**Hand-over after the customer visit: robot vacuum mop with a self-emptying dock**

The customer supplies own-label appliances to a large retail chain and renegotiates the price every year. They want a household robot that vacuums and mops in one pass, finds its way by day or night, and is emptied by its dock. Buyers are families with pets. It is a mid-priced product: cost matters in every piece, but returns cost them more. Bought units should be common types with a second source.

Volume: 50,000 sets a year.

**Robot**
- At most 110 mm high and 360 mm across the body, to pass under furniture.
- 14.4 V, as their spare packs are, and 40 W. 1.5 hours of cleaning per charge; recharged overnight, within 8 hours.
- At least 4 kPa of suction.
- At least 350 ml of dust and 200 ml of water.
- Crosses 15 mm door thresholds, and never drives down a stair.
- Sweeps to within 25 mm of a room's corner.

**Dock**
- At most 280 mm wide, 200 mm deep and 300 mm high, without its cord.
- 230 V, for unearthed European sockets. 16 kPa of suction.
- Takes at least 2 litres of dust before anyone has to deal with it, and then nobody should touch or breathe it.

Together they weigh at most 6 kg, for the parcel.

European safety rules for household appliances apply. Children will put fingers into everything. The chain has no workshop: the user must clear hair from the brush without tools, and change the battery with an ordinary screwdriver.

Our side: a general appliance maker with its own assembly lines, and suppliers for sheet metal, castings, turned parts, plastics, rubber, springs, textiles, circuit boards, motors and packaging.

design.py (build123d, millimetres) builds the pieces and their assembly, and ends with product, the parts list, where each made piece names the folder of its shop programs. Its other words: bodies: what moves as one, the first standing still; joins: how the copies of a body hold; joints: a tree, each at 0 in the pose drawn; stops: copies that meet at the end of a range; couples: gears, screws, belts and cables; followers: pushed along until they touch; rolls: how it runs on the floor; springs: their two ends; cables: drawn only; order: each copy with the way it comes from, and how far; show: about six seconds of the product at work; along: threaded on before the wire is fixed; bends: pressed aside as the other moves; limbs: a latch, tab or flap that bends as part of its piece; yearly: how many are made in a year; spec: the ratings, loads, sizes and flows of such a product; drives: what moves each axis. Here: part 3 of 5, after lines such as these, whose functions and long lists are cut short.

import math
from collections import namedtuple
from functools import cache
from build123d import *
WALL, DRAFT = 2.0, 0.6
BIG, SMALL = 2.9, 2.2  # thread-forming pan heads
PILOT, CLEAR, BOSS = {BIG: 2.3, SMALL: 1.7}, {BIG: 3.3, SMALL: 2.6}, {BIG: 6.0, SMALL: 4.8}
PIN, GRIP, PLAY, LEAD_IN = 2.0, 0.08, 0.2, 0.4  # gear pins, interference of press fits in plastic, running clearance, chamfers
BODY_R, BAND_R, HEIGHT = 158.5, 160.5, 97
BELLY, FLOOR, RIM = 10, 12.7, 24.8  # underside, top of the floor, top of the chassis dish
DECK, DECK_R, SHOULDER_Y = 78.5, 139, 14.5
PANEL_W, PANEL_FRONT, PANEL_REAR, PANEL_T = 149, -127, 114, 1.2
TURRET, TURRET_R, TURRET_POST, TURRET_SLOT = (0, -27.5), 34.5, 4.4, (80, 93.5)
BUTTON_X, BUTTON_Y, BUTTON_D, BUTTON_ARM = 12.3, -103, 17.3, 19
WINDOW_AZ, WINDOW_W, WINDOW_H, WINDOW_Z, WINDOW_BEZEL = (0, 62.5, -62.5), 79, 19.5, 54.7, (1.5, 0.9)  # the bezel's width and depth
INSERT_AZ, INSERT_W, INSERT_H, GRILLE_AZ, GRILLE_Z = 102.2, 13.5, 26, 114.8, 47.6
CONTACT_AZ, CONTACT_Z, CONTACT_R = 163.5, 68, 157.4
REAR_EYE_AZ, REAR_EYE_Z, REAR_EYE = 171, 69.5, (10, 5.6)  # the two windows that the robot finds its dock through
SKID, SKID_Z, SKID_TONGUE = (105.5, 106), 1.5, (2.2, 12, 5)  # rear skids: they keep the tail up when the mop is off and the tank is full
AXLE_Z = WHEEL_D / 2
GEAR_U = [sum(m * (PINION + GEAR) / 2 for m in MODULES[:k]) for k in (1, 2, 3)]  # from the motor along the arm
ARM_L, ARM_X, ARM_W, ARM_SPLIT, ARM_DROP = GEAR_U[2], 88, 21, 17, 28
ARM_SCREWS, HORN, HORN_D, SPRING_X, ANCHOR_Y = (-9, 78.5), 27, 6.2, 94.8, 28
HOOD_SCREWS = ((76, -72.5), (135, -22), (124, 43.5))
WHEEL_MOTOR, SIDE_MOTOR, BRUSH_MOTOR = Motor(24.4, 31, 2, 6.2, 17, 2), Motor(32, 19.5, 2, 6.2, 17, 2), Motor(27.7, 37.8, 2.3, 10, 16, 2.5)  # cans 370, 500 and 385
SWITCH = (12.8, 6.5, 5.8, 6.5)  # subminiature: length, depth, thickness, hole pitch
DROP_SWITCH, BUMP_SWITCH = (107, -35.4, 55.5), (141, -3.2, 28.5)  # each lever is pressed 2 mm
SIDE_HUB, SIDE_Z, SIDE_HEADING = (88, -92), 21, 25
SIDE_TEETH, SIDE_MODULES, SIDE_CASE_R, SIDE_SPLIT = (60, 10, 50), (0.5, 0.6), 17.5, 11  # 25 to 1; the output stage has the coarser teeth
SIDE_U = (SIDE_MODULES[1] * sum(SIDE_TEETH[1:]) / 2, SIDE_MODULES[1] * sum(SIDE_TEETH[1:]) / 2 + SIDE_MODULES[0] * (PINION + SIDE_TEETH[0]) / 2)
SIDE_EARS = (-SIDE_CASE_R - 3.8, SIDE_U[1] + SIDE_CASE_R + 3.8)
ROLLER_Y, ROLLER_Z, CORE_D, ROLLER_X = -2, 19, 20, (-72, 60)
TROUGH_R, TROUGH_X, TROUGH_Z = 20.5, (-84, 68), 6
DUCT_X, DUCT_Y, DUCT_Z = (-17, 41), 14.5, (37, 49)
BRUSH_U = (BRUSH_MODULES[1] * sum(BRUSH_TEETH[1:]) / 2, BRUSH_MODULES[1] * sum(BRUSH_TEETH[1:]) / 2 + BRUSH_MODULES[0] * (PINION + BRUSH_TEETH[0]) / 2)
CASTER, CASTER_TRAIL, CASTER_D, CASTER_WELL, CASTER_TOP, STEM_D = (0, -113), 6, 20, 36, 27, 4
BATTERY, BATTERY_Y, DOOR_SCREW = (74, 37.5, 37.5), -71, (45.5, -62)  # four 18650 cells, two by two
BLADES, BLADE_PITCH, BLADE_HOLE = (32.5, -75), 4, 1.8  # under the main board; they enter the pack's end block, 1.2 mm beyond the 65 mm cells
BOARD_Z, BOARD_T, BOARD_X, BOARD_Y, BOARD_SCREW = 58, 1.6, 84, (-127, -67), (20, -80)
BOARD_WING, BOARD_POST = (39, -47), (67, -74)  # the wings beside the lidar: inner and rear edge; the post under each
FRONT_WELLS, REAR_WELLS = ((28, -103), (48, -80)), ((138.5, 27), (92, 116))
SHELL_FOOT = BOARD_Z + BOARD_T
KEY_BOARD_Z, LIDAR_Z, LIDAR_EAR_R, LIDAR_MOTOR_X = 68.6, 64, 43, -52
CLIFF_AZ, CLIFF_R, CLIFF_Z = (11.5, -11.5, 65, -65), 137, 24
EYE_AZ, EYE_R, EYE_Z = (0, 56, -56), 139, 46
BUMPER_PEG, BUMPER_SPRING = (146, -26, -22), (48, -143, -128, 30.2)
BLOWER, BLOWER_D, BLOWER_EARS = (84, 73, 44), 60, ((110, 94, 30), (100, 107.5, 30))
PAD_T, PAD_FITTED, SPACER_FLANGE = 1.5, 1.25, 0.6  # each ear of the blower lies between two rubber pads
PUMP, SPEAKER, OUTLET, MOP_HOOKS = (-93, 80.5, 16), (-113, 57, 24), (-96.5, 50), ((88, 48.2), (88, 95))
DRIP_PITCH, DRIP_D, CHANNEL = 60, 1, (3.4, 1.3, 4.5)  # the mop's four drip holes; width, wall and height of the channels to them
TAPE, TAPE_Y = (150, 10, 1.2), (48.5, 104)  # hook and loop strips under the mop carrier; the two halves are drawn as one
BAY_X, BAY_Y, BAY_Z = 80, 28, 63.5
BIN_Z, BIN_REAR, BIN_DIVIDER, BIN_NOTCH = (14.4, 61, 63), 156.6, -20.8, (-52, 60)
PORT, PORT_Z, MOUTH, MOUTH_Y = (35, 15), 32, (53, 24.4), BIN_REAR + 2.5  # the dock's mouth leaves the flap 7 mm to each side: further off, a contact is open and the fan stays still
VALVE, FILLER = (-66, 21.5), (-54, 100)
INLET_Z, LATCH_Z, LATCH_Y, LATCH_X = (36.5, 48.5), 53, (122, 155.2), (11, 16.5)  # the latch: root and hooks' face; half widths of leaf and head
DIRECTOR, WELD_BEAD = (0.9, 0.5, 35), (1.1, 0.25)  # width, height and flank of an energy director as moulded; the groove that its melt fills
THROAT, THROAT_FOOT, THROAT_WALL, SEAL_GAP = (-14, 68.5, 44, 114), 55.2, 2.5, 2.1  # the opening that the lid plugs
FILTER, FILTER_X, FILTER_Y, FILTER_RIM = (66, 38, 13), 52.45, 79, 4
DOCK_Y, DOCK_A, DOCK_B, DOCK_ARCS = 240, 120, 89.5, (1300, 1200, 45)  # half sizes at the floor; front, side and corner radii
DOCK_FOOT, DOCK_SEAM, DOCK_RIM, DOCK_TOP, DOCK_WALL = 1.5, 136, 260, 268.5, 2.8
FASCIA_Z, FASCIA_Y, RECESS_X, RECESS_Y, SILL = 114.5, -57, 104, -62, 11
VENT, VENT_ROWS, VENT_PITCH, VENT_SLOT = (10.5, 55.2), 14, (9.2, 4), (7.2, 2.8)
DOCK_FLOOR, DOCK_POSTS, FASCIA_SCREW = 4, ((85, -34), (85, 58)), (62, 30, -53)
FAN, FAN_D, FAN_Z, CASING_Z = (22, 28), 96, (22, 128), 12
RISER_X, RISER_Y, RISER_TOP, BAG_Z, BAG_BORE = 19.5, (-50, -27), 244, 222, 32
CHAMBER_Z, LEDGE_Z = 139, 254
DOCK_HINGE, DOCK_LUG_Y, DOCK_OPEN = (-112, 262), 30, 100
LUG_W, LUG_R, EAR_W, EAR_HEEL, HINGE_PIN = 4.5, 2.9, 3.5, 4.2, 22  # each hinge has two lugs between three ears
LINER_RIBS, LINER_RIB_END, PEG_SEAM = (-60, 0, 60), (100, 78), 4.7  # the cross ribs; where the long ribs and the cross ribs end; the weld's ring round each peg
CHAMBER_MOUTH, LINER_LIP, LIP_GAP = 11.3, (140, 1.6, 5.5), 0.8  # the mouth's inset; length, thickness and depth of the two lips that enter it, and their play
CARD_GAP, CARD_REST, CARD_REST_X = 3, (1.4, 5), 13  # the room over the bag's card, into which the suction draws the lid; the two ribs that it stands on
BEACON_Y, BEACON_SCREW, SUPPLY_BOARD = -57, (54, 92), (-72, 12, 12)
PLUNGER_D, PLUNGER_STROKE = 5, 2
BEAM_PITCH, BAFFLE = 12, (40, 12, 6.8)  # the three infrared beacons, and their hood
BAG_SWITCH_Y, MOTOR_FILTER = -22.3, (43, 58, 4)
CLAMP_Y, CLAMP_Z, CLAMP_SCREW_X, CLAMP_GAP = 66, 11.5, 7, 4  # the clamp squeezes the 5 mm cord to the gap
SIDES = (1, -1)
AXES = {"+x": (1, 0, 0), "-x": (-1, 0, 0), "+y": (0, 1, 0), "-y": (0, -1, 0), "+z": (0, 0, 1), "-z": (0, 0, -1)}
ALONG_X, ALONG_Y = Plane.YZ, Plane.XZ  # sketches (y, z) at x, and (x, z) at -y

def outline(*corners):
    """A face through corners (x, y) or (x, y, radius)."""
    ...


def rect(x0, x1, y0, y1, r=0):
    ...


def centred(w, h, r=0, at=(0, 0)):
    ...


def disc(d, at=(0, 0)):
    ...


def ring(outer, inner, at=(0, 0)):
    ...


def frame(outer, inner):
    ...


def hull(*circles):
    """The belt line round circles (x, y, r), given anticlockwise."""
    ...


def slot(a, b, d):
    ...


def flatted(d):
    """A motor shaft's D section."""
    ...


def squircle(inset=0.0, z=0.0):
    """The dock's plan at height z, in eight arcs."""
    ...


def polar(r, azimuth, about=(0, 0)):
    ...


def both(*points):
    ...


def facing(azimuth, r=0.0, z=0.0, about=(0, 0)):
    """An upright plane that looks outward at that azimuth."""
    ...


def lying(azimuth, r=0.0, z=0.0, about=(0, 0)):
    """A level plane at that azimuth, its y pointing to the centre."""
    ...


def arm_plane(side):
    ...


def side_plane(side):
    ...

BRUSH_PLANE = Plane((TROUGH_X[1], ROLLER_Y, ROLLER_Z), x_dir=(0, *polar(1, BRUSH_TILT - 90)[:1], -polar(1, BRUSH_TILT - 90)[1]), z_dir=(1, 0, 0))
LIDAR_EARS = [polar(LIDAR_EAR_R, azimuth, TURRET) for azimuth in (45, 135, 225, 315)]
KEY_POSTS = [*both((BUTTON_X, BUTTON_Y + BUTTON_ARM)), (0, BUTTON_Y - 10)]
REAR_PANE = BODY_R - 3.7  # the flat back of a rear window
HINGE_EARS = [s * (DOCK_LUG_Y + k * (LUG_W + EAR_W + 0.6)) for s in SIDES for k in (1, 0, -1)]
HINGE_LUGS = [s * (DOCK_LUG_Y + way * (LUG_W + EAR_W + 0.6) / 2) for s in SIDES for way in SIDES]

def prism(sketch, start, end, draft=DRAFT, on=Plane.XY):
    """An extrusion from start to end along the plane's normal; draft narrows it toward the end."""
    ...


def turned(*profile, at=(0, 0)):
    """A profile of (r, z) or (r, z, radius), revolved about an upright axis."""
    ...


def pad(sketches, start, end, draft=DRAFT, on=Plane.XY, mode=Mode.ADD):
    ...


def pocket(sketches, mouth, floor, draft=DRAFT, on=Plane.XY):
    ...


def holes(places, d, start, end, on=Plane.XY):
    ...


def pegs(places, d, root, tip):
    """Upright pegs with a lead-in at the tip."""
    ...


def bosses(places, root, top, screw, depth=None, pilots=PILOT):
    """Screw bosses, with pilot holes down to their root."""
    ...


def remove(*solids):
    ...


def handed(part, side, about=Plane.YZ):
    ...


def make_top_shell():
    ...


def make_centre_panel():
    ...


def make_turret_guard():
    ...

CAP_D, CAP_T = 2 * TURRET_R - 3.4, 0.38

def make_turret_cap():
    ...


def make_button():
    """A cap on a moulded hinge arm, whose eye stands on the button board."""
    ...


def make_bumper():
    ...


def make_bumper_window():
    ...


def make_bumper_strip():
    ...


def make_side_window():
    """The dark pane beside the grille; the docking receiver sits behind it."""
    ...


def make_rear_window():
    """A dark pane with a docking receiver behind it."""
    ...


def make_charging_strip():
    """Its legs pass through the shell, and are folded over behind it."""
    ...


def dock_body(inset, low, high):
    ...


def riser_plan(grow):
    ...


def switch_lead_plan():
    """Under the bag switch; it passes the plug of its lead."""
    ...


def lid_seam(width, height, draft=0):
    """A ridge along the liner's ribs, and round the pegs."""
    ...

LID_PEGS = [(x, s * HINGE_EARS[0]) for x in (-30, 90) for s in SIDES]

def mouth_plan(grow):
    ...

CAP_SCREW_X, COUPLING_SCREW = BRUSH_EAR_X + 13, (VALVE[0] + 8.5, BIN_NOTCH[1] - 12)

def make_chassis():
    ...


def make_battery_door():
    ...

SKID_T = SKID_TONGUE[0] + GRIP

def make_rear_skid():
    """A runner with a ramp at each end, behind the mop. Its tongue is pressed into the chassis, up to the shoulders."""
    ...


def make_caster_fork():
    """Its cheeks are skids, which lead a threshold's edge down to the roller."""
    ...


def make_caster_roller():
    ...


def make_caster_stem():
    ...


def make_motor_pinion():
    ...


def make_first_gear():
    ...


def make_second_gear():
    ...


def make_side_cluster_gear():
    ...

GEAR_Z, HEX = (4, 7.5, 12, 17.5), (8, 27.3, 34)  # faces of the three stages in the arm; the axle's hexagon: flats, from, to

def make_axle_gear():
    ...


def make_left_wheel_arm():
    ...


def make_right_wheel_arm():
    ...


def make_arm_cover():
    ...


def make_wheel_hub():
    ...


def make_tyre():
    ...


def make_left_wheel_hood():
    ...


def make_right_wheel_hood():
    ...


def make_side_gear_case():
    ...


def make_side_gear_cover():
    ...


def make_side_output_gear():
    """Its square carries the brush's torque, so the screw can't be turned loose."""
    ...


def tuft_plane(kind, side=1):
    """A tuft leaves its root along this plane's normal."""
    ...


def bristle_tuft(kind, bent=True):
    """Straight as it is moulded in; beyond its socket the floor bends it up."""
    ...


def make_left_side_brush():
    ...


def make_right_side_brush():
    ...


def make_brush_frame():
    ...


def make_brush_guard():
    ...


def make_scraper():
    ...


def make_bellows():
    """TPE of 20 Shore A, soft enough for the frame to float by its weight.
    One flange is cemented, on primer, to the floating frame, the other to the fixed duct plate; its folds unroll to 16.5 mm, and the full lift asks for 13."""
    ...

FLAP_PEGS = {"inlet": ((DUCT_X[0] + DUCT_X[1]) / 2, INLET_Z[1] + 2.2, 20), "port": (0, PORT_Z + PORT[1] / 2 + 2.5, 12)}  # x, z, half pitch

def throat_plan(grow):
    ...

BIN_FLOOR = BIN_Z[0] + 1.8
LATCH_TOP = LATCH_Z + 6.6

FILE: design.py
def make_container_latch():
    """A leaf whose two hooks stand behind the shell's rear wall. A thumb goes into the shell's notch and presses the ribbed pad between them, while two fingers pull in the grip below."""
    (root, tip), (leaf, head), under, crest = LATCH_Y, LATCH_X, LATCH_TOP - 1.8, BAY_Z + 1.4
    hook = outline((tip - 12, LATCH_TOP), (tip, LATCH_TOP), (tip, crest), (tip - 1, crest))
    with BuildPart() as latch:
        pad(rect(-leaf, leaf, root, tip) + rect(-head, head, tip - 13, tip + 2, 1), under, LATCH_TOP, 0)
        pad(rect(-leaf, leaf, root, root + 8), under, LATCH_Z)
        add([prism(hook, x - 2, x + 2, 0, ALONG_X) & prism(rect(x - 1.3, x + 1.3, root, tip), LATCH_TOP, crest) for x in (2.5 - head, head - 2.5)])
        pad([rect(3 - leaf, leaf - 3, y - 0.6, y + 0.6) for y in (tip - 7, tip - 3, tip + 1)], LATCH_TOP, LATCH_TOP + 0.6, 10)
        pocket([disc(3.2, p) for p in both((5.5, root + 4))], LATCH_Z, LATCH_TOP)
        pocket(centred(3.6, 5, 0.5, (0, root + 4)), LATCH_Z, under)
    return latch.part


def make_filler_plug():
    """Its bead springs out under the collar; a pin hole lets air follow the water."""
    with BuildPart() as plug:
        add(turned((0.3, 0), (9.2, 0), (9.2, -2.4), (7.3, -2.4), (7.3, -4.85), (7.6, -5.3), (7.6, -5.9), (6.5, -7.5), (5, -7.5), (5, -2.4), (0.3, -2.4)))
        pocket([centred(5, 12, 2, (x, 0)) for x in (-3.6, 3.6)], 0, -1.2, 0)
    return plug.part


def flap(width, height, name):
    """A silicone leaf, drawn about the two studs that are pulled through the wall."""
    with BuildPart() as leaf:
        pad(rect(-width / 2, width / 2, 2 - height, 2, 1.8), 0, 1, 0)
        add([turned((0, 0), (1.1, 0), (1.1, -1.85), (1.5, -1.9), (1.5, -2.2), (0.7, -3.2), (0, -3.2), at=p) for p in both((FLAP_PEGS[name][2], 0))])
    return leaf.part


def make_inlet_flap():
    return flap(DUCT_X[1] - DUCT_X[0] + 2, INLET_Z[1] - INLET_Z[0] + 6.2, "inlet")


def make_emptying_flap():
    """Thick across the port, so that the blower can't suck it in."""
    with BuildPart() as leaf:
        add(flap(PORT[0] + 4, PORT[1] + 6.2, "port"))
        pad(centred(PORT[0] - 1, PORT[1] - 1.2, 2.5, (0, PORT_Z - FLAP_PEGS["port"][1])), 0, -2, 5)
    return leaf.part


def mop_plan(inset=0.0):
    plan = (disc(2 * (138 - inset)) & rect(-122 + inset, 122 - inset, 41 + inset, 150)).face()
    return plan.fillet_2d(5 - inset, plan.vertices().filter_by_position(Axis.Y, 0, 100))


CLOTH_T = 2  # as pressed on the floor; its pile stands a millimetre more


def mop_windows():
    return [rect(s * (x + 0.65), s * (x + 3), y - 4.5, y + 4.5) for x, y in MOP_HOOKS for s in SIDES]


CHANNEL_Y = [OUTLET[1] + 7.5 + k * sum(CHANNEL[:2]) for k in range(3)]
DRIP_Y = CHANNEL_Y[-1]


def channel_plan(grow):
    """The water runs to the middle and forks twice, so that all four holes lie equally far from the outlet. The pump doses 20 ml a minute, which stands 2 mm deep over them."""
    (feed, fork, last), pitch, half = CHANNEL_Y, DRIP_PITCH, CHANNEL[0] / 2 + grow
    runs = [(OUTLET[0], 0, feed, feed), (0, 0, feed, fork), (-pitch, pitch, fork, fork)]
    runs += [run_ for x in (-pitch, pitch) for run_ in ((x, x, fork, last), (x - pitch / 2, x + pitch / 2, last, last))]
    cup = rect(OUTLET[0] - half - 1.5, OUTLET[0] + half + 1.5, OUTLET[1] - half - 1.5, feed + half)
    return (cup + [rect(x0 - half, x1 + half, y0 - half, y1 + half) for x0, x1, y0, y1 in runs]).face()


def make_mop_carrier():
    top = CLOTH_T + 1.8
    with BuildPart() as carrier:
        pad(mop_plan(), CLOTH_T, BELLY)
        pocket(mop_plan(1.6), BELLY, top)
        pad([centred(TAPE[0] + 3.4, TAPE[1] + 3.4, at=(0, y)) for y in TAPE_Y], top, top + TAPE[2], 0)
        pad([rect(x - 0.7, x + 0.7, DRIP_Y + 2, math.sqrt(137**2 - x * x)) for x in (-60, -20, 20, 60)], top, BELLY)
        pad(channel_plan(CHANNEL[1]), top, top + CHANNEL[2])
        pocket(channel_plan(0), top + CHANNEL[2], top)
        pocket([centred(TAPE[0] + 0.4, TAPE[1] + 0.4, at=(0, y)) for y in TAPE_Y], CLOTH_T, CLOTH_T + TAPE[2], 0)
        holes([(k * DRIP_PITCH, DRIP_Y) for k in (-1.5, -0.5, 0.5, 1.5)], DRIP_D, CLOTH_T, top)
        pocket(mop_windows(), CLOTH_T, top, 0)
        for x, y in both(*MOP_HOOKS):  # a pull of 25 N cams the four hooks out
            way = math.copysign(1, x)
            hook = [(-0.55, CLOTH_T), (0.65, CLOTH_T), (0.65, FLOOR - 0.1), (1.3, FLOOR + 0.55), (1.3, FLOOR + 1), (0.55, FLOOR + 2.8), (-0.35, FLOOR + 2.8)]
            add(prism(outline(*((x + way * u, z) for u, z in hook)), -y - 5, 5 - y, 0, ALONG_Y) & prism(centred(20, 7.6, at=(x, y)), CLOTH_T, 20))
    return carrier.part


def make_mop_cloth():
    """Two strips of loop tape are sewn to its back; it peels off the carrier's hook tape for washing."""
    with BuildPart() as cloth:
        pad(mop_plan(), 0, CLOTH_T, 0)
    return cloth.part


def die_cut(sketch, thickness):
    with BuildPart() as blank:
        pad(sketch, 0, thickness, 0)
    return blank.part


def make_blower_gasket():
    return die_cut(ring(38, 29), 4)


def make_blower_pad():
    return die_cut(ring(8.5, 4), PAD_T)


def make_foam_prefilter():
    return die_cut(centred(FILTER[0] - 3.4, FILTER[1] - 3.4, 1), 3)


def make_filter_gasket():
    return die_cut(frame(centred(*FILTER[:2], 1), centred(FILTER[0] - 2 * FILTER_RIM, FILTER[1] - 2 * FILTER_RIM, 1)), 4)


def make_lid_seal():
    return die_cut(frame(throat_plan(3 - SEAL_GAP), throat_plan(-SEAL_GAP)), 3)


# ================================================================ boards
def main_board_plan():
    (front, rear), x, (inner, back) = BOARD_Y, BOARD_X, BOARD_WING
    half = [(x - 40, front), (x, front + 25), (x, back), (inner, back), (inner, rear + 3), (inner - 3, rear)]
    return outline(*half, *((-u, v) for u, v in half[::-1]))


BOARD_HOLES = [(p, CLEAR[BIG]) for p in both(*FRONT_WELLS)] + [(p, CLEAR[SMALL]) for p in both(BOARD_SCREW, BOARD_POST)]
KEY_BOARD, KEY_HOLES = (-22, 22, -117, -78), [(p, CLEAR[SMALL]) for p in KEY_POSTS]
BAFFLE_PEG = BAFFLE[0] / 2 + 2.5
BEACON_BOARD, BEACON_HOLES = (-60, 60, 60, 131), [(p, CLEAR[SMALL]) for p in both(BEACON_SCREW)] + [(p, 2) for p in both((BAFFLE_PEG, BEACON_SCREW[1]))]
SUPPLY_SIZE, SUPPLY_HOLES = (-36, 36, -36, 36), [((x, y), CLEAR[BIG]) for x in (-31, 31) for y in (-31, 31)]


def bare_board(plan, drilled):
    with BuildPart() as board:
        pad(plan, 0, BOARD_T, 0)
        for place, d in drilled:
            holes([place], d, 0, BOARD_T)
    return board.part


def make_main_board():
    return bare_board(main_board_plan(), BOARD_HOLES + [((BLADES[0], BLADES[1] + k * BLADE_PITCH), BLADE_HOLE) for k in (-1, 0, 1)])


def make_button_board():
    return bare_board(rect(*KEY_BOARD), KEY_HOLES)


def make_beacon_board():
    return bare_board(rect(*BEACON_BOARD), BEACON_HOLES)


def make_supply_board():
    return bare_board(rect(*SUPPLY_SIZE), SUPPLY_HOLES)

# ================================================================ dock: inside
DOCK_FEET, CORD = ((100, -38), (60, 70)), (-62, 8.5)
CASING_SCREWS = [polar(40, azimuth, FAN) for azimuth in (30, 150, 270)]
DECK_UNDER, CLAMP_SCREWS, CLAMP_T = DOCK_SEAM - DOCK_WALL, [(CORD[0] + s * CLAMP_SCREW_X, CLAMP_Y) for s in SIDES], 3


def make_dock_base():
    low, x, z, y = DOCK_FOOT, *FASCIA_SCREW
    board_x, board_y, board_z = SUPPLY_BOARD
    with BuildPart() as base:
        add(dock_body(DOCK_WALL + 0.3, low, DOCK_FLOOR + 4))
        pocket(squircle(DOCK_WALL + 2.1), DOCK_FLOOR + 4, DOCK_FLOOR)
        pad([rect(-22, 104, v - 0.8, v + 0.8) for v in (-20, 28, 60)] + [rect(u - 0.8, u + 0.8, -52, 80) for u in (36, 74)] + [rect(-110, -22, -43, -41.4)], DOCK_FLOOR, DOCK_FLOOR + 6)
        pad([disc(18, p) for p in both(*DOCK_POSTS)], DOCK_FLOOR, DECK_UNDER)
        pocket([disc(14.4, p) for p in both(*DOCK_POSTS)], low, DECK_UNDER - WALL)
        holes(both(*DOCK_POSTS), CLEAR[BIG], DECK_UNDER - WALL, DECK_UNDER)
        for side in SIDES:  # brackets of the fascia
            pad([rect(side * x - 8, side * x + 8, y - 0.27, y + 2.27), *(rect(side * x + s * 6, side * x + s * 8, y, y + 10) for s in SIDES)], DOCK_FLOOR, z + 5)
            pocket(centred(CLEAR[BIG] + 0.1, 6, at=(side * x, y + 1)), z + 5, z - 1.7)
        pad(frame(riser_plan(1.9), riser_plan(0.2)), DOCK_FLOOR, DOCK_FLOOR + 3, 0)
        bosses(CASING_SCREWS, DOCK_FLOOR, CASING_Z, BIG, 8.4)
        bosses([(board_x + p[0], board_y + p[1]) for p, _ in SUPPLY_HOLES], DOCK_FLOOR, board_z, BIG, 8.4)
        pad([rect(105.4, 107, VENT[0] + v - 5, VENT[0] + v + 5) for v in (-24, 0, 24)], DOCK_FLOOR, 26)  # keep the exhaust foam at the vent
        pad(rect(CORD[0] - 8, CORD[0] + 8, 78, 80), DOCK_FLOOR, 14)
        pocket(rect(CORD[0] - 3.6, CORD[0] + 3.6, 76, 90), 14, CORD[1] - 3.5)
        pad(centred(2 * CLAMP_SCREW_X - 4, 2, at=(CORD[0], CLAMP_Y)), DOCK_FLOOR, CORD[1] - CLAMP_GAP / 2)  # saddle of the cord clamp
        bosses(CLAMP_SCREWS, DOCK_FLOOR, CLAMP_Z, BIG)
        holes(both(*DOCK_FEET), 10.4, low, 3)
    return base.part


def make_cord_clamp():
    """Its tongue bites the cord's sheath against the saddle, which takes pull and twist off the cores."""
    with BuildPart() as clamp:
        pad(slot(*both((CLAMP_SCREW_X, 0)), 8), 0, CLAMP_T, 0)
        pad(centred(2 * CLAMP_SCREW_X - 7, 2), 0, CORD[1] + CLAMP_GAP / 2 - CLAMP_Z, 10)
        holes(both((CLAMP_SCREW_X, 0)), CLEAR[BIG], 0, CLAMP_T)
    return clamp.part


def make_beacon_baffle():
    """An opaque hood. Each outer beacon shines only to its own side, and the middle one through a slit of 10 degrees."""
    width, height, depth = BAFFLE
    with BuildPart() as baffle:
        pad(centred(width, height, 1.5), 0, depth)
        pad([centred(6, 5, 1, p) for p in both((BAFFLE_PEG - 0.5, 0))], 0, 1.4, 0)
        pegs(both((BAFFLE_PEG, 0)), 2 + GRIP, 0, -2.4)
        pocket([rect(s * (BEAM_PITCH / 2 + 0.6), s * (width / 2 - 1.3), 1.3 - height / 2, height / 2 - 1.3, 0.5) for s in SIDES] + [centred(BEAM_PITCH - 1.2, height - 2.6, 0.5)], 0, depth - 1.2)
        pocket([rect(s * BEAM_PITCH, s * (BEAM_PITCH + 6), -3, 3) for s in SIDES] + [centred(1.1, 6)], depth - 1.2, depth, 0)
    return baffle.part


def casing_windows():
    """The exhaust, and one that passes the plug of the motor's lead."""
    return [("+X", [prism(centred(56, 46, 4, (0, 52)), 56, 38, on=facing(90, about=FAN))]), ("-X", [prism(centred(16, 14, 3, (0, 38)), 56, 44, on=facing(270, about=FAN))])]


def make_fan_casing():
    top = DECK_UNDER - 1.5
    with BuildPart() as casing:
        pad(disc(FAN_D + 10, FAN), top, CASING_Z)
        pocket(disc(FAN_D + 6, FAN), top, CASING_Z + WALL)
        pad(ring(36.2, 32, FAN), CASING_Z + WALL, FAN_Z[0] + 5)
        holes(CASING_SCREWS, CLEAR[BIG], CASING_Z, CASING_Z + WALL)
        remove(*(cuts[0] for _, cuts in casing_windows()))
    return casing.part


def make_fan_sleeve():
    """Rubber round the fan's head; its ring seals the inlet against the deck."""
    r, top = FAN_D / 2, FAN_Z[1]
    with BuildPart() as sleeve:
        add(turned((r - 1, top - 26), (r + 2.75, top - 26), (r + 3.05, top + 3), (28, top + 3), (27, DECK_UNDER + 0.8), (24, DECK_UNDER + 0.8), (24, top), (r - 1.3, top)))
    return sleeve.part


def make_fan_mount():
    low = CASING_Z + WALL
    with BuildPart() as mount:
        add(turned((6, low), (16, low), (16.1, FAN_Z[0] + 6), (12, FAN_Z[0] + 6), (12, FAN_Z[0]), (6, FAN_Z[0])))
    return mount.part


def riser_section(inset):
    """The duct seen from the side: in at the mouth, up, and shut at the top."""
    (front, rear), low, high = RISER_Y, PORT_Z - 12 + inset, PORT_Z + 15 - inset
    mouth = RECESS_Y + 3.5 - 2 * bool(inset)
    return outline((mouth, low), (rear - inset, low, 18 - inset), (rear - inset, RISER_TOP - inset, 3 - inset), (front + inset, RISER_TOP - inset, 19 - inset), (front + inset, high, 3 + inset), (mouth, high))


def riser_hollows():
    outlet = Plane((RISER_Y[1], BAG_Z, 0), x_dir=(0, 1, 0), z_dir=(1, 0, 0))
    return [prism(riser_section(WALL), 0, RISER_X - WALL), prism(disc(BAG_BORE), 1, -WALL - 0.5, 0, outlet)]


def riser_seam(start, width, height, draft=0):
    """A ridge along the middle of the two walls."""
    ridge = prism(riser_section((WALL - width) / 2), start, start - height, draft) - prism(riser_section((WALL + width) / 2), start, start - height, -draft)
    return (ridge & prism(rect(RECESS_Y + 4, 0, 0, RISER_TOP), -1, 1, 0)) - riser_hollows()[1]


def riser_half(side, welded=True):
    """The left half is moulded with an energy director, which welding melts into the groove of the right one."""
    front, rear = RISER_Y
    with BuildPart() as half:
        pad(riser_section(0), 0, RISER_X)
        pad([rect(rear - 2, rear, DOCK_FLOOR, PORT_Z + 8), rect(front, front + 2, DOCK_FLOOR, PORT_Z - 11)], 0, RISER_X)  # feet
        pad(rect(front - 3, front + 1, DECK_UNDER - 2, DECK_UNDER), 0, RISER_X)  # shoulder under the deck
        pad(rect(RECESS_Y + 3.5, RECESS_Y + 5.5, PORT_Z - 16, PORT_Z + 19), 0, MOUTH[0] / 2 + 5)  # flange behind the mouth seal
        dowels = [(front - 1.1, z) for z in (64, 120)]  # locate the halves for welding
        pad([disc(4.4, p) for p in dowels], 0, 4)
        if side > 0:
            pad([disc(2, p) for p in dowels], 0, -2.2, 3)
            add(riser_seam(0, *(WELD_BEAD if welded else DIRECTOR)))
        else:
            remove(riser_seam(WELD_BEAD[1], *WELD_BEAD))
            holes(dowels, 2.1, 0, 2.6)
        remove(*riser_hollows())
    return handed(half.part, side, Plane.XY)


def make_riser_left_half():
    return riser_half(1)


def make_riser_right_half():
    return riser_half(-1)


def make_mouth_gasket():
    return die_cut(frame(mouth_plan(4.1), mouth_plan(-0.4)), 4)


def make_mouth_seal():
    """The fascia squeezes it against the riser's flange."""
    return die_cut(frame(mouth_plan(4.8), mouth_plan(0.2)), 2)


PLUNGER_NOSE, PLUNGER_COLLAR, PLUNGER_TAIL = 13.44, 1.5, 14.5


def make_contact_plunger():
    r, top = PLUNGER_D / 2, PLUNGER_NOSE + PLUNGER_COLLAR
    with BuildPart() as plunger:
        add(turned((0, 0), (r, 0, 1.8), (r, PLUNGER_NOSE), (4, PLUNGER_NOSE, 0.3), (4, top, 0.3), (r, top), (r, top + PLUNGER_TAIL, 0.3), (0, top + PLUNGER_TAIL)))
    return plunger.part


COLLAR_Y, BAG_FOOT = RISER_Y[1] + 2.3, CHAMBER_Z + WALL + 9  # the bag and its card stand here
BAG_SWITCH_Z, BAG_PRESS = BAG_FOOT - 3.87, 10  # the card's edge presses the switch's lever by so many degrees
CHAMBER_RIB = FAN[0]  # their pitch


def make_bag_chamber():
    floor, (x, z) = CHAMBER_Z + WALL, DOCK_HINGE
    with BuildPart() as chamber:
        pad(squircle(8.9, LEDGE_Z), LEDGE_Z, CHAMBER_Z)
        pad(squircle(2.6, LEDGE_Z) & rect(x - 2.2, 130, -100, 100), LEDGE_Z, LEDGE_Z + WALL, 0)
        pocket(squircle(CHAMBER_MOUTH, LEDGE_Z), LEDGE_Z + WALL, floor)
        ribs = [rect(u - 0.8, u + 0.8, s * 66, s * 90) for u in (k * CHAMBER_RIB for k in (-3, -2, 2, 3)) for s in SIDES] + [rect(s * 98, s * 120, v - 0.8, v + 0.8) for v in (-30, 0, 30) for s in SIDES]
        inner = prism(squircle(9.8, LEDGE_Z), LEDGE_Z, CHAMBER_Z) - prism(squircle(16, LEDGE_Z), CHAMBER_Z, LEDGE_Z, -0.8)
        add([prism(r, floor, floor + 40) & inner for r in ribs])
        bars = [prism(rect(k * CHAMBER_RIB - 0.7, k * CHAMBER_RIB + 0.7, *span), floor, BAG_FOOT) for k in range(-4, 5)
                for span in {0: [(BAG_SWITCH_Y + 3.4, 90)], 1: [(-90, FAN[1] - MOTOR_FILTER[1] / 2), (FAN[1] + MOTOR_FILTER[1] / 2, 90)]}.get(k, [(-90, 90)])]
        add([bar & prism(squircle(9.8, LEDGE_Z), LEDGE_Z, CHAMBER_Z) for bar in bars])  # stiffen the floor against the suction, and keep the bag off the outlet
        for side in SIDES:  # rails of the bag's collar
            rail = outline(*((side * u, v) for u, v in ((20, COLLAR_Y + 1.5), (28, COLLAR_Y + 1.5), (28, RISER_Y[0]), (31.4, RISER_Y[0]), (31.4, COLLAR_Y + 4.9), (20, COLLAR_Y + 4.9))))
            pad(rail, floor, BAG_Z + 22, 0.55)
        pad([centred(*CARD_REST, at=p) for p in both((CARD_REST_X, COLLAR_Y + 1))], floor, BAG_FOOT)  # the card stands on these, and not on its switch
        seat = BAG_SWITCH_Z - SWITCH[1] / 2  # the bag switch is cemented in, which seals its pocket
        pad(centred(SWITCH[0] + 2.8, SWITCH[2] + 2.6, 1, (0, BAG_SWITCH_Y)), floor, BAG_FOOT - 2)
        pocket(centred(SWITCH[0] + 0.2, SWITCH[2] + 0.2, 0.3, (0, BAG_SWITCH_Y)), BAG_FOOT, seat)
        pocket(centred(SWITCH[0] - 0.8, 3, 0.3, (0, BAG_SWITCH_Y)), CHAMBER_Z, seat)
        pad([disc(6.4, p) for p in both(*DOCK_POSTS)], CHAMBER_Z, DOCK_SEAM, 0)
        pad([disc(6.4, p) for p in both(*DOCK_POSTS)], floor, floor + 5.5)
        holes(both(*DOCK_POSTS), PILOT[BIG], DOCK_SEAM, floor + 4.4)
        pocket([slot((FAN[0] + u, FAN[1] - v), (FAN[0] + u, FAN[1] + v), 4.2) for u, v in both((3.4, 18.5), (9.2, 16.5), (15, 11.5))], CHAMBER_Z, floor, 0)
        pocket(riser_plan(0.4), CHAMBER_Z, floor, 0)
        for y in HINGE_LUGS:
            lug = outline((x - 2.2, LEDGE_Z + 1), (x + 3.4, LEDGE_Z + 1), (x + LUG_R, z + LUG_R, 2), (x - 2.1, z + LUG_R, 2))
            add(prism(lug, -y - LUG_W, LUG_W - y, 0, ALONG_Y) & prism(centred(10, LUG_W, at=(x, y)), LEDGE_Z + 1, z + 3))
            holes([DOCK_HINGE], PIN - GRIP / 4, -y - LUG_W, LUG_W - y, ALONG_Y)  # the pin's ridges grip, with no strain on the lug
    return chamber.part


LINER_Z = DOCK_RIM - 1.5


def ear_flanks(y):
    return prism(centred(300, EAR_W, at=(0, y)), LINER_Z, DOCK_TOP)


def make_lid_liner(welded=True):
    """The lid's inner plate, with the hinge's ears. It lies on the gasket by its weight, and the suction draws it home.
    Its ribs are moulded with energy directors, and welded to the lid over their whole length, so that the two plates bear the suction as one."""
    (x, z), (end_x, end_y), (lip_l, lip_t, lip_h) = DOCK_HINGE, LINER_RIB_END, LINER_LIP
    with BuildPart() as liner:
        pad(squircle(5, DOCK_RIM) & rect(x + 4.2, 130, -100, 100), LINER_Z, LINER_Z + 1.6, 0)
        ear = outline((x - EAR_HEEL, z - 3, 2.5), (x + 3, z - 3), (x + 4.4, LINER_Z), (x + 45, LINER_Z), (x + 44.8, DOCK_TOP - 3.4), (x - EAR_HEEL + 0.1, DOCK_TOP - 3.4, 2))
        for y in HINGE_EARS:  # their heels take the pull of the stop
            add(prism(ear, -y - EAR_W, EAR_W - y, 0, ALONG_Y) & ear_flanks(y))
            holes([DOCK_HINGE], PIN + PLAY, -y - 2, 2 - y, ALONG_Y)
        pad([disc(6.2, p) for p in LID_PEGS], LINER_Z + 1.6, DOCK_TOP - 3.4)
        pad([rect(x + 40, end_x, y - 0.8, y + 0.8) for y in HINGE_EARS[::3]] + [rect(u - 0.7, u + 0.7, -end_y, end_y) for u in LINER_RIBS], LINER_Z + 1.6, DOCK_TOP - 3.4)
        pocket([disc(3.3, p) for p in LID_PEGS], DOCK_TOP - 3.4, LINER_Z + 1.6)
        add(lid_seam(*(WELD_BEAD if welded else DIRECTOR)))
        lips = frame(squircle(CHAMBER_MOUTH + LIP_GAP, LEDGE_Z), squircle(CHAMBER_MOUTH + LIP_GAP + lip_t, LEDGE_Z)) & centred(lip_l, 2 * DOCK_B)
        pad(lips.faces(), LINER_Z, LINER_Z - lip_h, 1.5)  # prop the chamber's long walls against the suction
    return liner.part


def lid_gasket_plan():
    return frame(squircle(5.4, DOCK_RIM) & rect(DOCK_HINGE[0] + 4.4, 130, -100, 100), squircle(10.6, DOCK_RIM) & rect(DOCK_HINGE[0] + 8.4, 130, -100, 100))


def make_lid_gasket():
    return die_cut(lid_gasket_plan(), 3.5)


def deck_gasket_plan():
    return Face(rect(-28, 54, -58, 60, 6).outer_wire(), [disc(46, FAN).outer_wire(), riser_plan(-0.5).outer_wire(), switch_lead_plan().outer_wire()])


def make_deck_gasket():
    return die_cut(deck_gasket_plan(), 4)


def make_collar_gasket():
    return die_cut(ring(BAG_BORE + 9, BAG_BORE), 4)


def make_motor_filter():
    """A washable pad over the fan's inlet: it catches what a torn bag or a bag change spills."""
    return die_cut(centred(*MOTOR_FILTER[:2], 2), MOTOR_FILTER[2])


def make_exhaust_foam():
    return die_cut(centred(72, 84, 3), 10)


def revolved(*profile):
    with BuildPart() as part:
        add(turned(*profile))
    return part.part


def tapping_screw(d, length):
    return revolved((0, -length), (0.1 * d, -length), (d / 2, 0.8 * d - length), (d / 2, 0), (0.95 * d, 0), (0.95 * d, 0.48 * d), (0.63 * d, 0.83 * d), (0, 0.83 * d))


def motor_screw(d):
    """ISO 7045, two diameters long, with a locking patch."""
    return revolved((0, -2 * d), (0.375 * d, -2 * d), (d / 2, -1.875 * d), (d / 2, 0), (d, 0), (d, 0.36 * d), (0.59 * d, 0.82 * d), (0, 0.82 * d))


def dowel(d, length):
    return revolved((0, 0), (0.4 * d, 0), (d / 2, d / 10), (d / 2, length - d / 10), (0.4 * d, length), (0, length))


def tube(outer, inner, length):
    return revolved((inner / 2, 0), (outer / 2, 0), (outer / 2, length), (inner / 2, length))


def e_clip():
    return die_cut(ring(7, 3.2) - outline((0, 0), (5, -3.6), (5, 3.6)), 0.6)


def motor_can(motor, encoder=False):
    """A brushed motor's can and magnets; its face is at z = 0."""
    r, length, bore, boss = motor.d / 2, motor.length, motor.shaft / 2 + 0.03, motor.boss / 2
    with BuildPart() as can:
        add(turned((bore, -length), (r, -length, 0.8), (r, 0, 0.6), (boss, 0), (boss, 1.6), (bore, 1.6), (bore, -3.6), (r - 3, -3.6), (r - 3, 2.5 - length), (bore, 2.5 - length)))
        holes([(0, s * motor.pitch / 2) for s in SIDES], motor.thread, 0, -3.6)
        pad([centred(2, 0.6, at=(0, s * (r - 3))) for s in SIDES], -length, -length - 2.5, 0)  # terminals
        if encoder:
            pad(ring(motor.d - 1, 5), -length - 1, -length - 2.2, 0)
            pad([centred(3, 1.5, at=polar(7.2, a)) for a in (45, 135)], -length - 2.2, -length - 5, 0)  # Hall sensors
    return can.part


def motor_rotor(motor, reach, encoder=False):
    length = motor.length
    with BuildPart() as rotor:
        pad(disc(motor.shaft), -length - 5 * encoder, 2, 0)
        pad(flatted(motor.shaft), 2, reach, 0)
        pad(disc(motor.d - 6.8), -4.5, 5 - length, 0)
        pad(disc(5), -3.7, 2.6 - length, 0)
        if encoder:
            pad(disc(10), -length - 2.8, -length - 5, 0)  # magnet disc
    return rotor.part


LEVER_PIVOT, LEVER_SWING = (-5.2, 0.3 - SWITCH[1] / 2), 11


def switch_body():
    length, depth, thick, pitch = SWITCH
    with BuildPart() as body:
        pad(centred(length, depth, 0.5), -thick / 2, thick / 2, 0)
        pad([centred(0.9, 3, at=(x, depth / 2 + 1.5)) for x in (-5, 0, 5)], -0.25, 0.25, 0)
        holes(both((pitch / 2, 0)), 2.4, -thick, thick)
        pocket(centred(2.6, 1.8, at=LEVER_PIVOT), -1.9, 1.9, 0)
        pad(disc(0.55, LEVER_PIVOT), -2, 2, 0)
    return body.part


def switch_lever():
    (x, y), tip = LEVER_PIVOT, -SWITCH[1] / 2 - 2.6
    with BuildPart() as lever:
        pad([ring(1.2, 0.65, LEVER_PIVOT), outline((x, y - 0.38), (6, tip + 0.2), (6, tip), (x, y - 0.58))], -1.8, 1.8, 0)
    return lever.part


def cliff_sensor():
    with BuildPart() as sensor:
        pad(centred(20, 9, 1), 0, 7, 0)
        pad(centred(17.6, 6.6, 0.5), 0, -5, 0)
        pad(slot((0, 3), (0, 9), 5.6), 0, 1.6, 0)
        holes([(0, 9)], CLEAR[SMALL], 0, 2)
        holes(both((4.5, 0)), 4, -5, -3.5)
    return sensor.part


def obstacle_sensor():
    with BuildPart() as sensor:
        pad(rect(-12, 12, -9, -4, 1), 0, 15, 0)
        pad(slot((0, -5), (0, 0), 6), 0, 1.6, 0)
        pad([disc(4, (x, 9)) for x in (-7.5, 0, 7.5)], 9, 10.2, 0, ALONG_Y)
        holes([(0, 0)], CLEAR[SMALL], 0, 2)
        pocket(rect(-0.7, 0.7, -5, -2.8), 0, 1.6, 0)
    return sensor.part


def dock_receiver():
    return die_cut(centred(10, 8, 1), 4)


LIDAR_PULLEYS, BELT_D, BELT_Z = (52, 8.6), 1.5, LIDAR_Z + 4.5


def lidar_base():
    with BuildPart() as base:
        pad([disc(68), slot((0, 0), (LIDAR_MOTOR_X, 0), 27), *(slot((0, 0), polar(LIDAR_EAR_R, a), 8) for a in (45, 135, 225, 315))], LIDAR_Z, LIDAR_Z + 2, 0)
        pad(disc(56), LIDAR_Z, LIDAR_Z - 4.5, 0)  # board and induction coil
        pad(disc(24.4, (LIDAR_MOTOR_X, 0)), LIDAR_Z, LIDAR_Z - 12.5, 0)  # motor
        pad(ring(25, 14), LIDAR_Z + 2, LIDAR_Z + 9, 0)  # the bearing's spigot
        holes([polar(LIDAR_EAR_R, a) for a in (45, 135, 225, 315)], CLEAR[BIG], LIDAR_Z, LIDAR_Z + 2)
        holes([(LIDAR_MOTOR_X, 0)], 2.06, LIDAR_Z + 2, LIDAR_Z - 8)
    return base.part


def lidar_head():
    low, r = LIDAR_Z + 2.2, LIDAR_PULLEYS[0] / 2
    with BuildPart() as head:
        add(turned((12.55, low), (r + 1, low), (r + 1, BELT_Z - 1), (r, BELT_Z - 1), (r, BELT_Z + 1), (r + 1, BELT_Z + 1), (r + 1, 73), (30, 75), (30, 93, 1.5), (0, 93), (0, LIDAR_Z + 9.2), (12.55, LIDAR_Z + 9.2)))
        pocket([disc(7, (-11, 86.5)), disc(9, (11, 86.5))], -31, -22, 0, ALONG_Y)  # laser and lens
    return head.part


def lidar_pulley():
    r = LIDAR_PULLEYS[1] / 2
    return revolved((0, LIDAR_Z - 7.9), (1, LIDAR_Z - 7.9), (1, LIDAR_Z + 2.2), (r + 1, LIDAR_Z + 2.2), (r + 1, BELT_Z - 1), (r, BELT_Z - 1), (r, BELT_Z + 1), (r + 1, BELT_Z + 1), (r + 1, BELT_Z + 2), (0, BELT_Z + 2))


def lidar_belt():
    line = lambda grow: hull((0, 0, LIDAR_PULLEYS[0] / 2 + grow), (LIDAR_MOTOR_X, 0, LIDAR_PULLEYS[1] / 2 + grow))
    with BuildPart() as belt:
        pad(frame(line(BELT_D), line(0)), BELT_Z - BELT_D / 2, BELT_Z + BELT_D / 2, 0)
        fillet(belt.edges().filter_by(Axis.Z, reverse=True), 0.6)
    return belt.part


BLOWER_PLANE, BLOWER_W, BLOWER_NECK = Plane(BLOWER, x_dir=(0, 1, 0), z_dir=(1, 0, 0)), 20, 1.6
INLET_BAR, INLET_PITCH = 1.4, 6.8  # the guard across the blower's inlet


def blower_case():
    """Volute, brushless stator and an outlet that blows at the grille. Three bars keep fingers off the impeller while the container is out."""
    r, outlet = BLOWER_D / 2, lambda wall: disc(BLOWER_D - 4 - 2 * wall) & rect(-30, -12.5 - wall, wall - 4.5, 24 - wall)
    with BuildPart() as case:
        add(turned((13, 0), (r, 0, 2), (r, BLOWER_W, 2), (13, BLOWER_W), (13, 31, 1), (0, 31), (0, 29), (1.55, 29), (1.55, BLOWER_W - 1.5), (r - 1.5, BLOWER_W - 1.5), (r - 1.5, 1.5), (13, 1.5)))
        pad(ring(38, 26), 0, -BLOWER_NECK, 0)
        pad([centred(INLET_BAR, 30, at=(k * INLET_PITCH, 0)) for k in (-1, 0, 1)], 1.5, -BLOWER_NECK, 0)
        pad(outlet(0), BLOWER_W, 48, 0)
        pocket(outlet(1), BLOWER_W - 2, 48, 0)
        level = Plane((-BLOWER[1], -BLOWER[2], -BLOWER[0]), x_dir=(0, 0, 1), z_dir=(0, 1, 0))
        for (x, y, z), root in zip(BLOWER_EARS, ((103.5, 92), (98, 99.5))):
            add(prism(slot((x, y), root, 8.5), z, z + 2, 0, level) - prism(disc(BLOWER_D - 2), 0, BLOWER_W - 1, 0))
            holes([(x, y)], 4.8, z, z + 2, level)
    return case.part


def impeller(d, eye, low, top, count):
    """A back plate at top, with backward-leaning blades down to low."""
    blades = [Rot(0, 0, 360 * k / count) * slot((eye / 2, 0), polar(d / 2 - 1, 135), 1) for k in range(count)]
    with BuildPart() as wheel:
        pad(disc(d), top, top + math.copysign(1.5, top - low), 0)
        pad(blades, top, low, 0)
    return wheel.part


def blower_rotor():
    with BuildPart() as rotor:
        add(impeller(52, 22, 2.5, BLOWER_W - 3.2, 9))  # 82 m/s at the rim gives the 5 kPa
        pad(disc(3), BLOWER_W - 3, 28.9, 0)
    return rotor.part


def battery_pack():
    """The cells fill it from one end; the other holds the protection board and the sockets."""
    with BuildPart() as pack:
        pad(centred(*BATTERY[1:], 9, (0, BATTERY[2] / 2)), -BATTERY[0] / 2, BATTERY[0] / 2, 0, ALONG_X)
        pocket([centred(5.6, 1.2, at=(BLADES[0], BLADES[1] - BATTERY_Y + k * BLADE_PITCH)) for k in (-1, 0, 1)], BATTERY[2], BATTERY[2] - 6, 0)
    return pack.part


def battery_connector():
    """Soldered to the main board's underside; the bay's roof locates it."""
    low = FLOOR + BATTERY[2] + 0.4
    with BuildPart() as connector:
        pad(centred(8.6, 13.6, 1), low, BOARD_Z, 0)
        pad([centred(5, 0.8, at=(0, k * BLADE_PITCH)) for k in (-1, 0, 1)], low, low - 5.5, 0)
    return connector.part


def blower_spacer():
    top = 2 + PAD_FITTED
    return revolved((1.55, -PAD_FITTED), (2, -PAD_FITTED), (2, top), (4, top), (4, top + SPACER_FLANGE), (1.55, top + SPACER_FLANGE))


def water_pump():
    with BuildPart() as pump:
        pad(centred(13, 14, 3, (0, 7)), -18, 2, 0, ALONG_Y)
        pad(centred(14, 14, 1, (0, 7)), 2, 16, 0, ALONG_Y)
        pad([disc(2.6, (x, 5.5)) for x in (-3.5, 3.5)], 16, 20, 0, ALONG_Y)
        pad([slot((-11, y), (-5, y), 5.6) for y in (-8, 12)], 8, 9.6, 0)
        holes([(-11, y) for y in (-8, 12)], CLEAR[SMALL], 8, 10)
    return pump.part


def water_coupling():
    ear = (COUPLING_SCREW[0] - VALVE[0], COUPLING_SCREW[1] - BIN_NOTCH[1])
    with BuildPart() as coupling:
        pad(rect(-4, 4, -18, -4, 1), -4, 4.6, 0)
        pad(slot(ear, (2, ear[1]), 5.6), 3, 4.6, 0)
        pad(disc(4.1), 4, -3, 0, ALONG_Y)
        pad(disc(2.6, (-14, 0)), -4, -8, 0, ALONG_X)
        holes([ear], CLEAR[SMALL], 3, 5)
        holes([(0, 0)], 1.6, -3, 14.8, ALONG_Y)
        holes([(-14, 0)], 1.4, -8, 0, ALONG_X)
    return coupling.part


def tank_valve():
    """It grips the robot's spigot; the pump's suction opens its slit skin."""
    return revolved((1.8, -1.2), (5.3, -1.2), (5.3, 0), (4.2, 0), (4.2, 1.85), (4.7, 1.85), (4.7, 2.4), (2.6, 5), (0, 5), (0, 4.3), (1.8, 4))


def speaker():
    return revolved((0, 1.5), (9.5, 0.5), (9.5, 0), (11.5, 0), (11.5, 2.5), (7, 3.5), (7, 6), (0, 6))


def hepa_filter():
    width, height, depth = FILTER
    pleats = [(-31.5 + 3 * k, 3.1 + 7 * (k % 2)) for k in range(22)]
    with BuildPart() as cassette:
        pad(frame(centred(width, height), centred(width - 4, height - 4)), 0, depth, 0)
        pad(frame(centred(width, height), centred(width - 2 * FILTER_RIM, height - 2 * FILTER_RIM)), depth - 1.5, depth, 0)
        pad(outline(*pleats, *((x, z + 1) for x, z in pleats[::-1])), 1.5 - height / 2, height / 2 - 1.5, 0, ALONG_Y)
    return cassette.part


def fan_stator():
    low, top = FAN_Z
    r, head = FAN_D / 2, top - 30
    with BuildPart() as stator:
        add(turned((0, low), (12, low), (12, low + 8), (30, low + 10), (34, low + 16), (34, head - 4), (r, head), (r, top, 2), (18, top), (18, top - 1), (r - 1, top - 1), (r - 1, head + 8),
                   (4.05, head + 8), (4.05, head), (20, head), (20, low + 14), (4.05, low + 14), (4.05, low + 2), (0, low + 2)))
        holes([polar(40.5, 45 * k) for k in range(8)], 9, head - 5, head + 8)  # the air leaves past the field pack
    return stator.part


def fan_rotor():
    low, top = FAN_Z
    with BuildPart() as rotor:
        add(impeller(86, 32, top - 3, top - 18, 9))
        pad(disc(8), low + 2.1, top - 18, 0)
        pad(disc(38.6), low + 30, top - 36, 0)  # armature
        pad(disc(22), low + 16, low + 30, 0)  # commutator
    return rotor.part


def bag_plan(inset):
    return squircle(20 + inset, BAG_Z) - rect(-33 - inset, 33 + inset, -100, COLLAR_Y + 7 + inset, 4)


def dust_bag():
    low, top = BAG_FOOT, LEDGE_Z
    with BuildPart() as bag:
        pad(bag_plan(0), low, top, 0)
        pad(disc(36, (0, BAG_Z)), -COLLAR_Y - 1.9, -COLLAR_Y - 7.5, 0, ALONG_Y)
        pocket(bag_plan(0.6), low + 0.6, top - 0.6, 0)
        holes([(0, BAG_Z)], 34.8, -COLLAR_Y, -COLLAR_Y - 9, ALONG_Y)
    return bag.part


def bag_collar():
    """The card's tongue stands on two ribs of the chamber, and presses the bag switch between them."""
    with BuildPart() as collar:
        pad(rect(-27.5, 27.5, BAG_Z - 35, LINER_Z - CARD_GAP, 3) + rect(-18, 18, BAG_FOOT, BAG_Z, 3), -COLLAR_Y - 0.3, -COLLAR_Y - 1.9, 0, ALONG_Y)
        holes([(0, BAG_Z)], BAG_BORE, -COLLAR_Y, -COLLAR_Y - 2, ALONG_Y)
        pocket(centred(30, 7, 3, (0, LEDGE_Z - 7)), -COLLAR_Y, -COLLAR_Y - 2, 0, ALONG_Y)
    return collar.part


def cord_grommet():
    """Moulded onto the cord. Its groove stands in the base's notch; its tail leaves through the housing."""
    return revolved((2.5, -2), (4.4, -2), (4.4, 0), (3.5, 0), (3.5, 2), (4.4, 2), (4.4, 3.4), (3.4, 3.4), (3.4, 14), (3, 22), (2.5, 22))


def mains_plug():
    """CEE 7/17 contour plug."""
    with BuildPart() as plug:
        pad(disc(36.5) - centred(5, 10, at=(0, 20)) - centred(5, 10, at=(0, -20)), 14, 18, 0)
        pad(centred(35, 16, 7), 14, -4, 2)
        pad(centred(24, 14, 6), -4, -24, 8)
        pad([disc(4.8, p) for p in both((9.5, 0))], 18, 37, 0)
    return plug.part


# ================================================================ assembly
SPRINGS = {"wheel": (0.9, 8.2, ANCHOR_Y + ARM_L - HORN_D / 2), "bumper": (0.4, 5, BUMPER_SPRING[2] - BUMPER_SPRING[1]), "contact": (0.45, 6.4, 16.5)}  # wire, outside, fitted length


def coil_spring(kind):
    wire, outer, length = SPRINGS[kind]
    return tube(outer, outer - 2 * wire, length)


def make_wheel_spring():
    return coil_spring("wheel")


def make_bumper_spring():
    return coil_spring("bumper")


def make_contact_spring():
    return coil_spring("contact")


DOCK = Location((0, DOCK_Y, 0))
FLIP = Rot(180, 0, 0)
PLUNGER_Y = DOCK_Y + BEACON_Y - PLUNGER_STROKE - PLUNGER_TAIL - PLUNGER_COLLAR - PLUNGER_NOSE
SIDE_TURN = (-3.8, 205.4)
PLUG = (CORD[0] + 62, DOCK_Y + 155, 18.1)


def aimed(point, way):
    """A place whose z points that way."""
    return Plane(point, x_dir=(0, 1, 0) if way[1] == "x" else (1, 0, 0), z_dir=AXES[way]).location


if __name__ == "__main__":
    arms, sides, brush = [arm_plane(s).location for s in SIDES], [side_plane(s).location for s in SIDES], BRUSH_PLANE.location
    lidar, roller = Pos(*TURRET, 0), aimed((ROLLER_X[0], ROLLER_Y, ROLLER_Z), "+x")
    side_motors = [p * Pos(SIDE_U[1], 0, SIDE_SPLIT + WALL) * FLIP for p in sides]
    motor_faces, brush_motor = [*arms, *side_motors], brush * Pos(BRUSH_U[1], 0, 0)
    side_hubs = [Pos(*p, 0) * Rot(0, 0, turn) for p, turn in zip(both(SIDE_HUB), SIDE_TURN)]
    switches = [Pos(s * x, y, z + SWITCH[2] / 2) * Rot(0, 180 * (s * way < 0), 0) for (x, y, z), way in ((DROP_SWITCH, -1), (BUMP_SWITCH, 1)) for s in SIDES]
    bag_switch, duct = DOCK * aimed((0, BAG_SWITCH_Y, BAG_SWITCH_Z), "+y"), aimed((sum(DUCT_X) / 2, 0, sum(DUCT_Z) / 2), "+y")
    cliffs, eyes = [lying(a, CLIFF_R, CLIFF_Z).location for a in CLIFF_AZ], [lying(a, EYE_R, EYE_Z).location for a in EYE_AZ]
    risers, supply = DOCK * ALONG_X.location, DOCK * Pos(*SUPPLY_BOARD)
    big, long_big, small, long_small = tapping_screw(BIG, 9.5), tapping_screw(BIG, 13), tapping_screw(SMALL, 6.5), tapping_screw(SMALL, 13)
    long_pin, short_pin, filter_face = dowel(PIN, 18), dowel(PIN, 12), aimed((FILTER_X, FILTER_Y, BIN_FLOOR + FILTER[1] / 2), "+x")
    copies = lambda part, places: [place * part for place in places]

    long_tuft, short_tuft = bristle_tuft("long"), bristle_tuft("short")
    assembly = Compound(children=[
        Location() * make_chassis(),  # Chassis
        Location() * make_top_shell(),  # Top shell
        Pos(0, 0, DECK - PANEL_T) * make_centre_panel(),  # Centre panel
        lidar * make_turret_guard(),  # Turret guard
        lidar * Pos(0, 0, HEIGHT - CAP_T) * make_turret_cap(),  # Turret cap
        *copies(make_button(), [Pos(*p, 0) for p in both((BUTTON_X, BUTTON_Y))]),  # Button
        Location() * make_side_window(),  # Side window
        *copies(make_rear_window(), [Rot(0, 0, s * REAR_EYE_AZ - 180) for s in SIDES]),  # Rear window
        *copies(dock_receiver(), [Pos(-3.5, 0, 0) * facing(INSERT_AZ, BODY_R - 4.3, GRILLE_Z).location] + [facing(s * REAR_EYE_AZ, REAR_PANE - 4, REAR_EYE_Z).location for s in SIDES]),  # Dock receiver
        *copies(make_charging_strip(), [facing(s * CONTACT_AZ, CONTACT_R, CONTACT_Z).location for s in SIDES]),  # Charging strip
        *copies(big, [aimed((*p, BOARD_Z - WALL), "-z") for p in both(*FRONT_WELLS)] + [aimed((*p, SHELL_FOOT - WALL), "-z") for p in both(*REAR_WELLS)]),  # Shell screw
        Location() * make_bumper(),  # Bumper
        Location() * make_bumper_strip(),  # Bumper strip
        *copies(make_bumper_window(), [Rot(0, 0, a) for a in WINDOW_AZ]),  # Bumper window
        *copies(make_bumper_spring(), [aimed(p, "+y") for p in both((*BUMPER_SPRING[:2], BUMPER_SPRING[3]))]),  # Bumper spring
        *copies(switch_body(), [*switches, bag_switch]),  # Microswitch
        *copies(switch_lever(), [*switches, bag_switch * Pos(*LEVER_PIVOT) * Rot(0, 0, BAG_PRESS) * Pos(*LEVER_PIVOT).inverse()]),  # Switch lever
        *copies(long_small, [aimed(p, "-z") for p in both((DROP_SWITCH[0] - SWITCH[3] / 2, *DROP_SWITCH[1:]))] + [Pos(*p) for p in both((BUMP_SWITCH[0] - SWITCH[3] / 2, BUMP_SWITCH[1], BUMP_SWITCH[2] + SWITCH[2]))]),  # Switch screw
        *copies(cliff_sensor(), cliffs),  # Cliff sensor
        *copies(obstacle_sensor(), eyes),  # Obstacle sensor
        *copies(small, [p * Pos(0, 9, 1.6) for p in cliffs] + [p * Pos(0, 0, 1.6) for p in eyes]),  # Sensor screw
        lidar * lidar_base(),  # Lidar base
        lidar * lidar_head(),  # Lidar head
        lidar * Pos(LIDAR_MOTOR_X, 0, 0) * lidar_pulley(),  # Lidar motor pulley
        lidar * lidar_belt(),  # Lidar belt
        *copies(big, [aimed((*p, LIDAR_Z), "-z") for p in LIDAR_EARS]),  # Lidar screw
        Pos(0, 0, BOARD_Z) * make_main_board(),  # Main board
        Pos(0, 0, KEY_BOARD_Z) * make_button_board(),  # Button board
        *copies(small, [Pos(*p, SHELL_FOOT) for p in both(BOARD_SCREW, BOARD_POST)] + [aimed((*p, KEY_BOARD_Z), "-z") for p in KEY_POSTS]),  # Board screw
        Pos(0, BATTERY_Y, FLOOR) * battery_pack(),  # Battery pack
        Pos(*BLADES, 0) * battery_connector(),  # Battery connector
        Location() * make_battery_door(),  # Battery door
        *copies(big, [aimed((*p, FLOOR), "-z") for p in both(DOOR_SCREW)]),  # Door screw
        *copies(make_rear_skid(), [aimed((x - SKID_T / 2, y, 0), "+x") for x, y in both(SKID)]),  # Rear skid
        Pos(*CASTER, 0) * make_caster_fork(),  # Caster fork
        Pos(*CASTER, CASTER_TOP - 3.8) * make_caster_stem(),  # Caster stem
        Pos(*CASTER, CASTER_TOP + 9.12) * e_clip(),  # Caster clip
        aimed((0, CASTER[1] + CASTER_TRAIL, CASTER_D / 2), "+x") * make_caster_roller(),  # Caster roller
        aimed((-10, CASTER[1] + CASTER_TRAIL, CASTER_D / 2), "+x") * dowel(3, 20),  # Caster pin
        arms[0] * make_left_wheel_arm(),  # Left wheel arm
        arms[1] * make_right_wheel_arm(),  # Right wheel arm
        *copies(make_arm_cover(), arms),  # Arm cover
        *copies(small, [p * Pos(u, 0, ARM_W - WALL) for p in arms for u in ARM_SCREWS]),  # Arm screw
        *copies(motor_can(WHEEL_MOTOR, True), arms),  # Wheel motor
        *copies(motor_rotor(WHEEL_MOTOR, 7.3, True), arms),  # Wheel motor rotor
        *copies(make_motor_pinion(), [p * Pos(0, 0, z) for p, z in zip(motor_faces, (3.5, 3.5, 2.3, 2.3))]),  # Motor pinion
        *copies(motor_screw(WHEEL_MOTOR.thread), [p * Pos(0, s * WHEEL_MOTOR.pitch / 2, WALL) for p in motor_faces for s in SIDES]),  # Motor screw
        *copies(long_pin, [p * Pos(u, 0, 1.3) for p in arms for u in GEAR_U[:2]]),  # Arm gear pin
        *copies(make_first_gear(), [p * Pos(GEAR_U[0], 0, GEAR_Z[0]) for p in arms]),  # First gear
        *copies(make_second_gear(), [p * Pos(GEAR_U[1], 0, GEAR_Z[1]) for p in arms]),  # Second gear
        *copies(make_axle_gear(), [p * Pos(ARM_L, 0, 0) for p in arms]),  # Axle gear
        *copies(make_wheel_hub(), [p * Pos(ARM_L, 0, 0) for p in arms]),  # Wheel hub
        *copies(make_tyre(), [p * Pos(ARM_L, 0, 0) for p in arms]),  # Tyre
        *copies(big, [p * Pos(ARM_L, 0, HEX[2] + WALL) for p in arms]),  # Wheel screw
        *copies(make_wheel_spring(), [aimed(p, "-y") for p in both((SPRING_X, ANCHOR_Y, AXLE_Z + HORN))]),  # Wheel spring
        Location() * make_left_wheel_hood(),  # Left wheel hood
        Location() * make_right_wheel_hood(),  # Right wheel hood
        *copies(big, [Pos(s * x, y, AXLE_Z + WALL) for s in SIDES for x, y in HOOD_SCREWS]),  # Hood screw
        *copies(make_side_gear_case(), sides),  # Side gear case
        *copies(make_side_gear_cover(), sides),  # Side gear cover
        *copies(motor_can(SIDE_MOTOR), side_motors),  # Side brush motor
        *copies(motor_rotor(SIDE_MOTOR, 6.1), side_motors),  # Side brush motor rotor
        *copies(short_pin, [p * Pos(SIDE_U[0], 0, 0.5) for p in sides] + [brush * Pos(BRUSH_U[0], 0, 0.5)]),  # Gear pin
        *copies(make_side_cluster_gear(), [p * Pos(SIDE_U[0], 0, 10.1) * FLIP for p in sides]),  # Side cluster gear
        *copies(make_side_output_gear(), [p * Pos(0, 0, SIDE_Z) for p in side_hubs]),  # Side output gear
        *copies(big, [p * Pos(u, 0, SIDE_SPLIT + WALL) for p in sides for u in SIDE_EARS]),  # Gearbox screw
        side_hubs[0] * make_left_side_brush(),  # Left side brush
        side_hubs[1] * make_right_side_brush(),  # Right side brush
        *copies(long_tuft, [p * tuft_plane("long", s).location for p, s in zip(side_hubs, SIDES)]),  # Long bristle tuft
        *copies(short_tuft, [p * tuft_plane("short", s).location for p, s in zip(side_hubs, SIDES)]),  # Short bristle tuft
        *copies(small, [aimed((*p, SIDE_Z - 11.5 - WALL), "-z") for p in both(SIDE_HUB)]),  # Side brush screw
        Location() * make_brush_frame(),  # Brush frame
        Location() * make_brush_guard(),  # Brush guard
        Pos(0, ROLLER_Y + 19, TROUGH_Z - WALL) * make_scraper(),  # Scraper
        duct * Pos(0, 0, DUCT_Y) * make_bellows(),  # Bellows
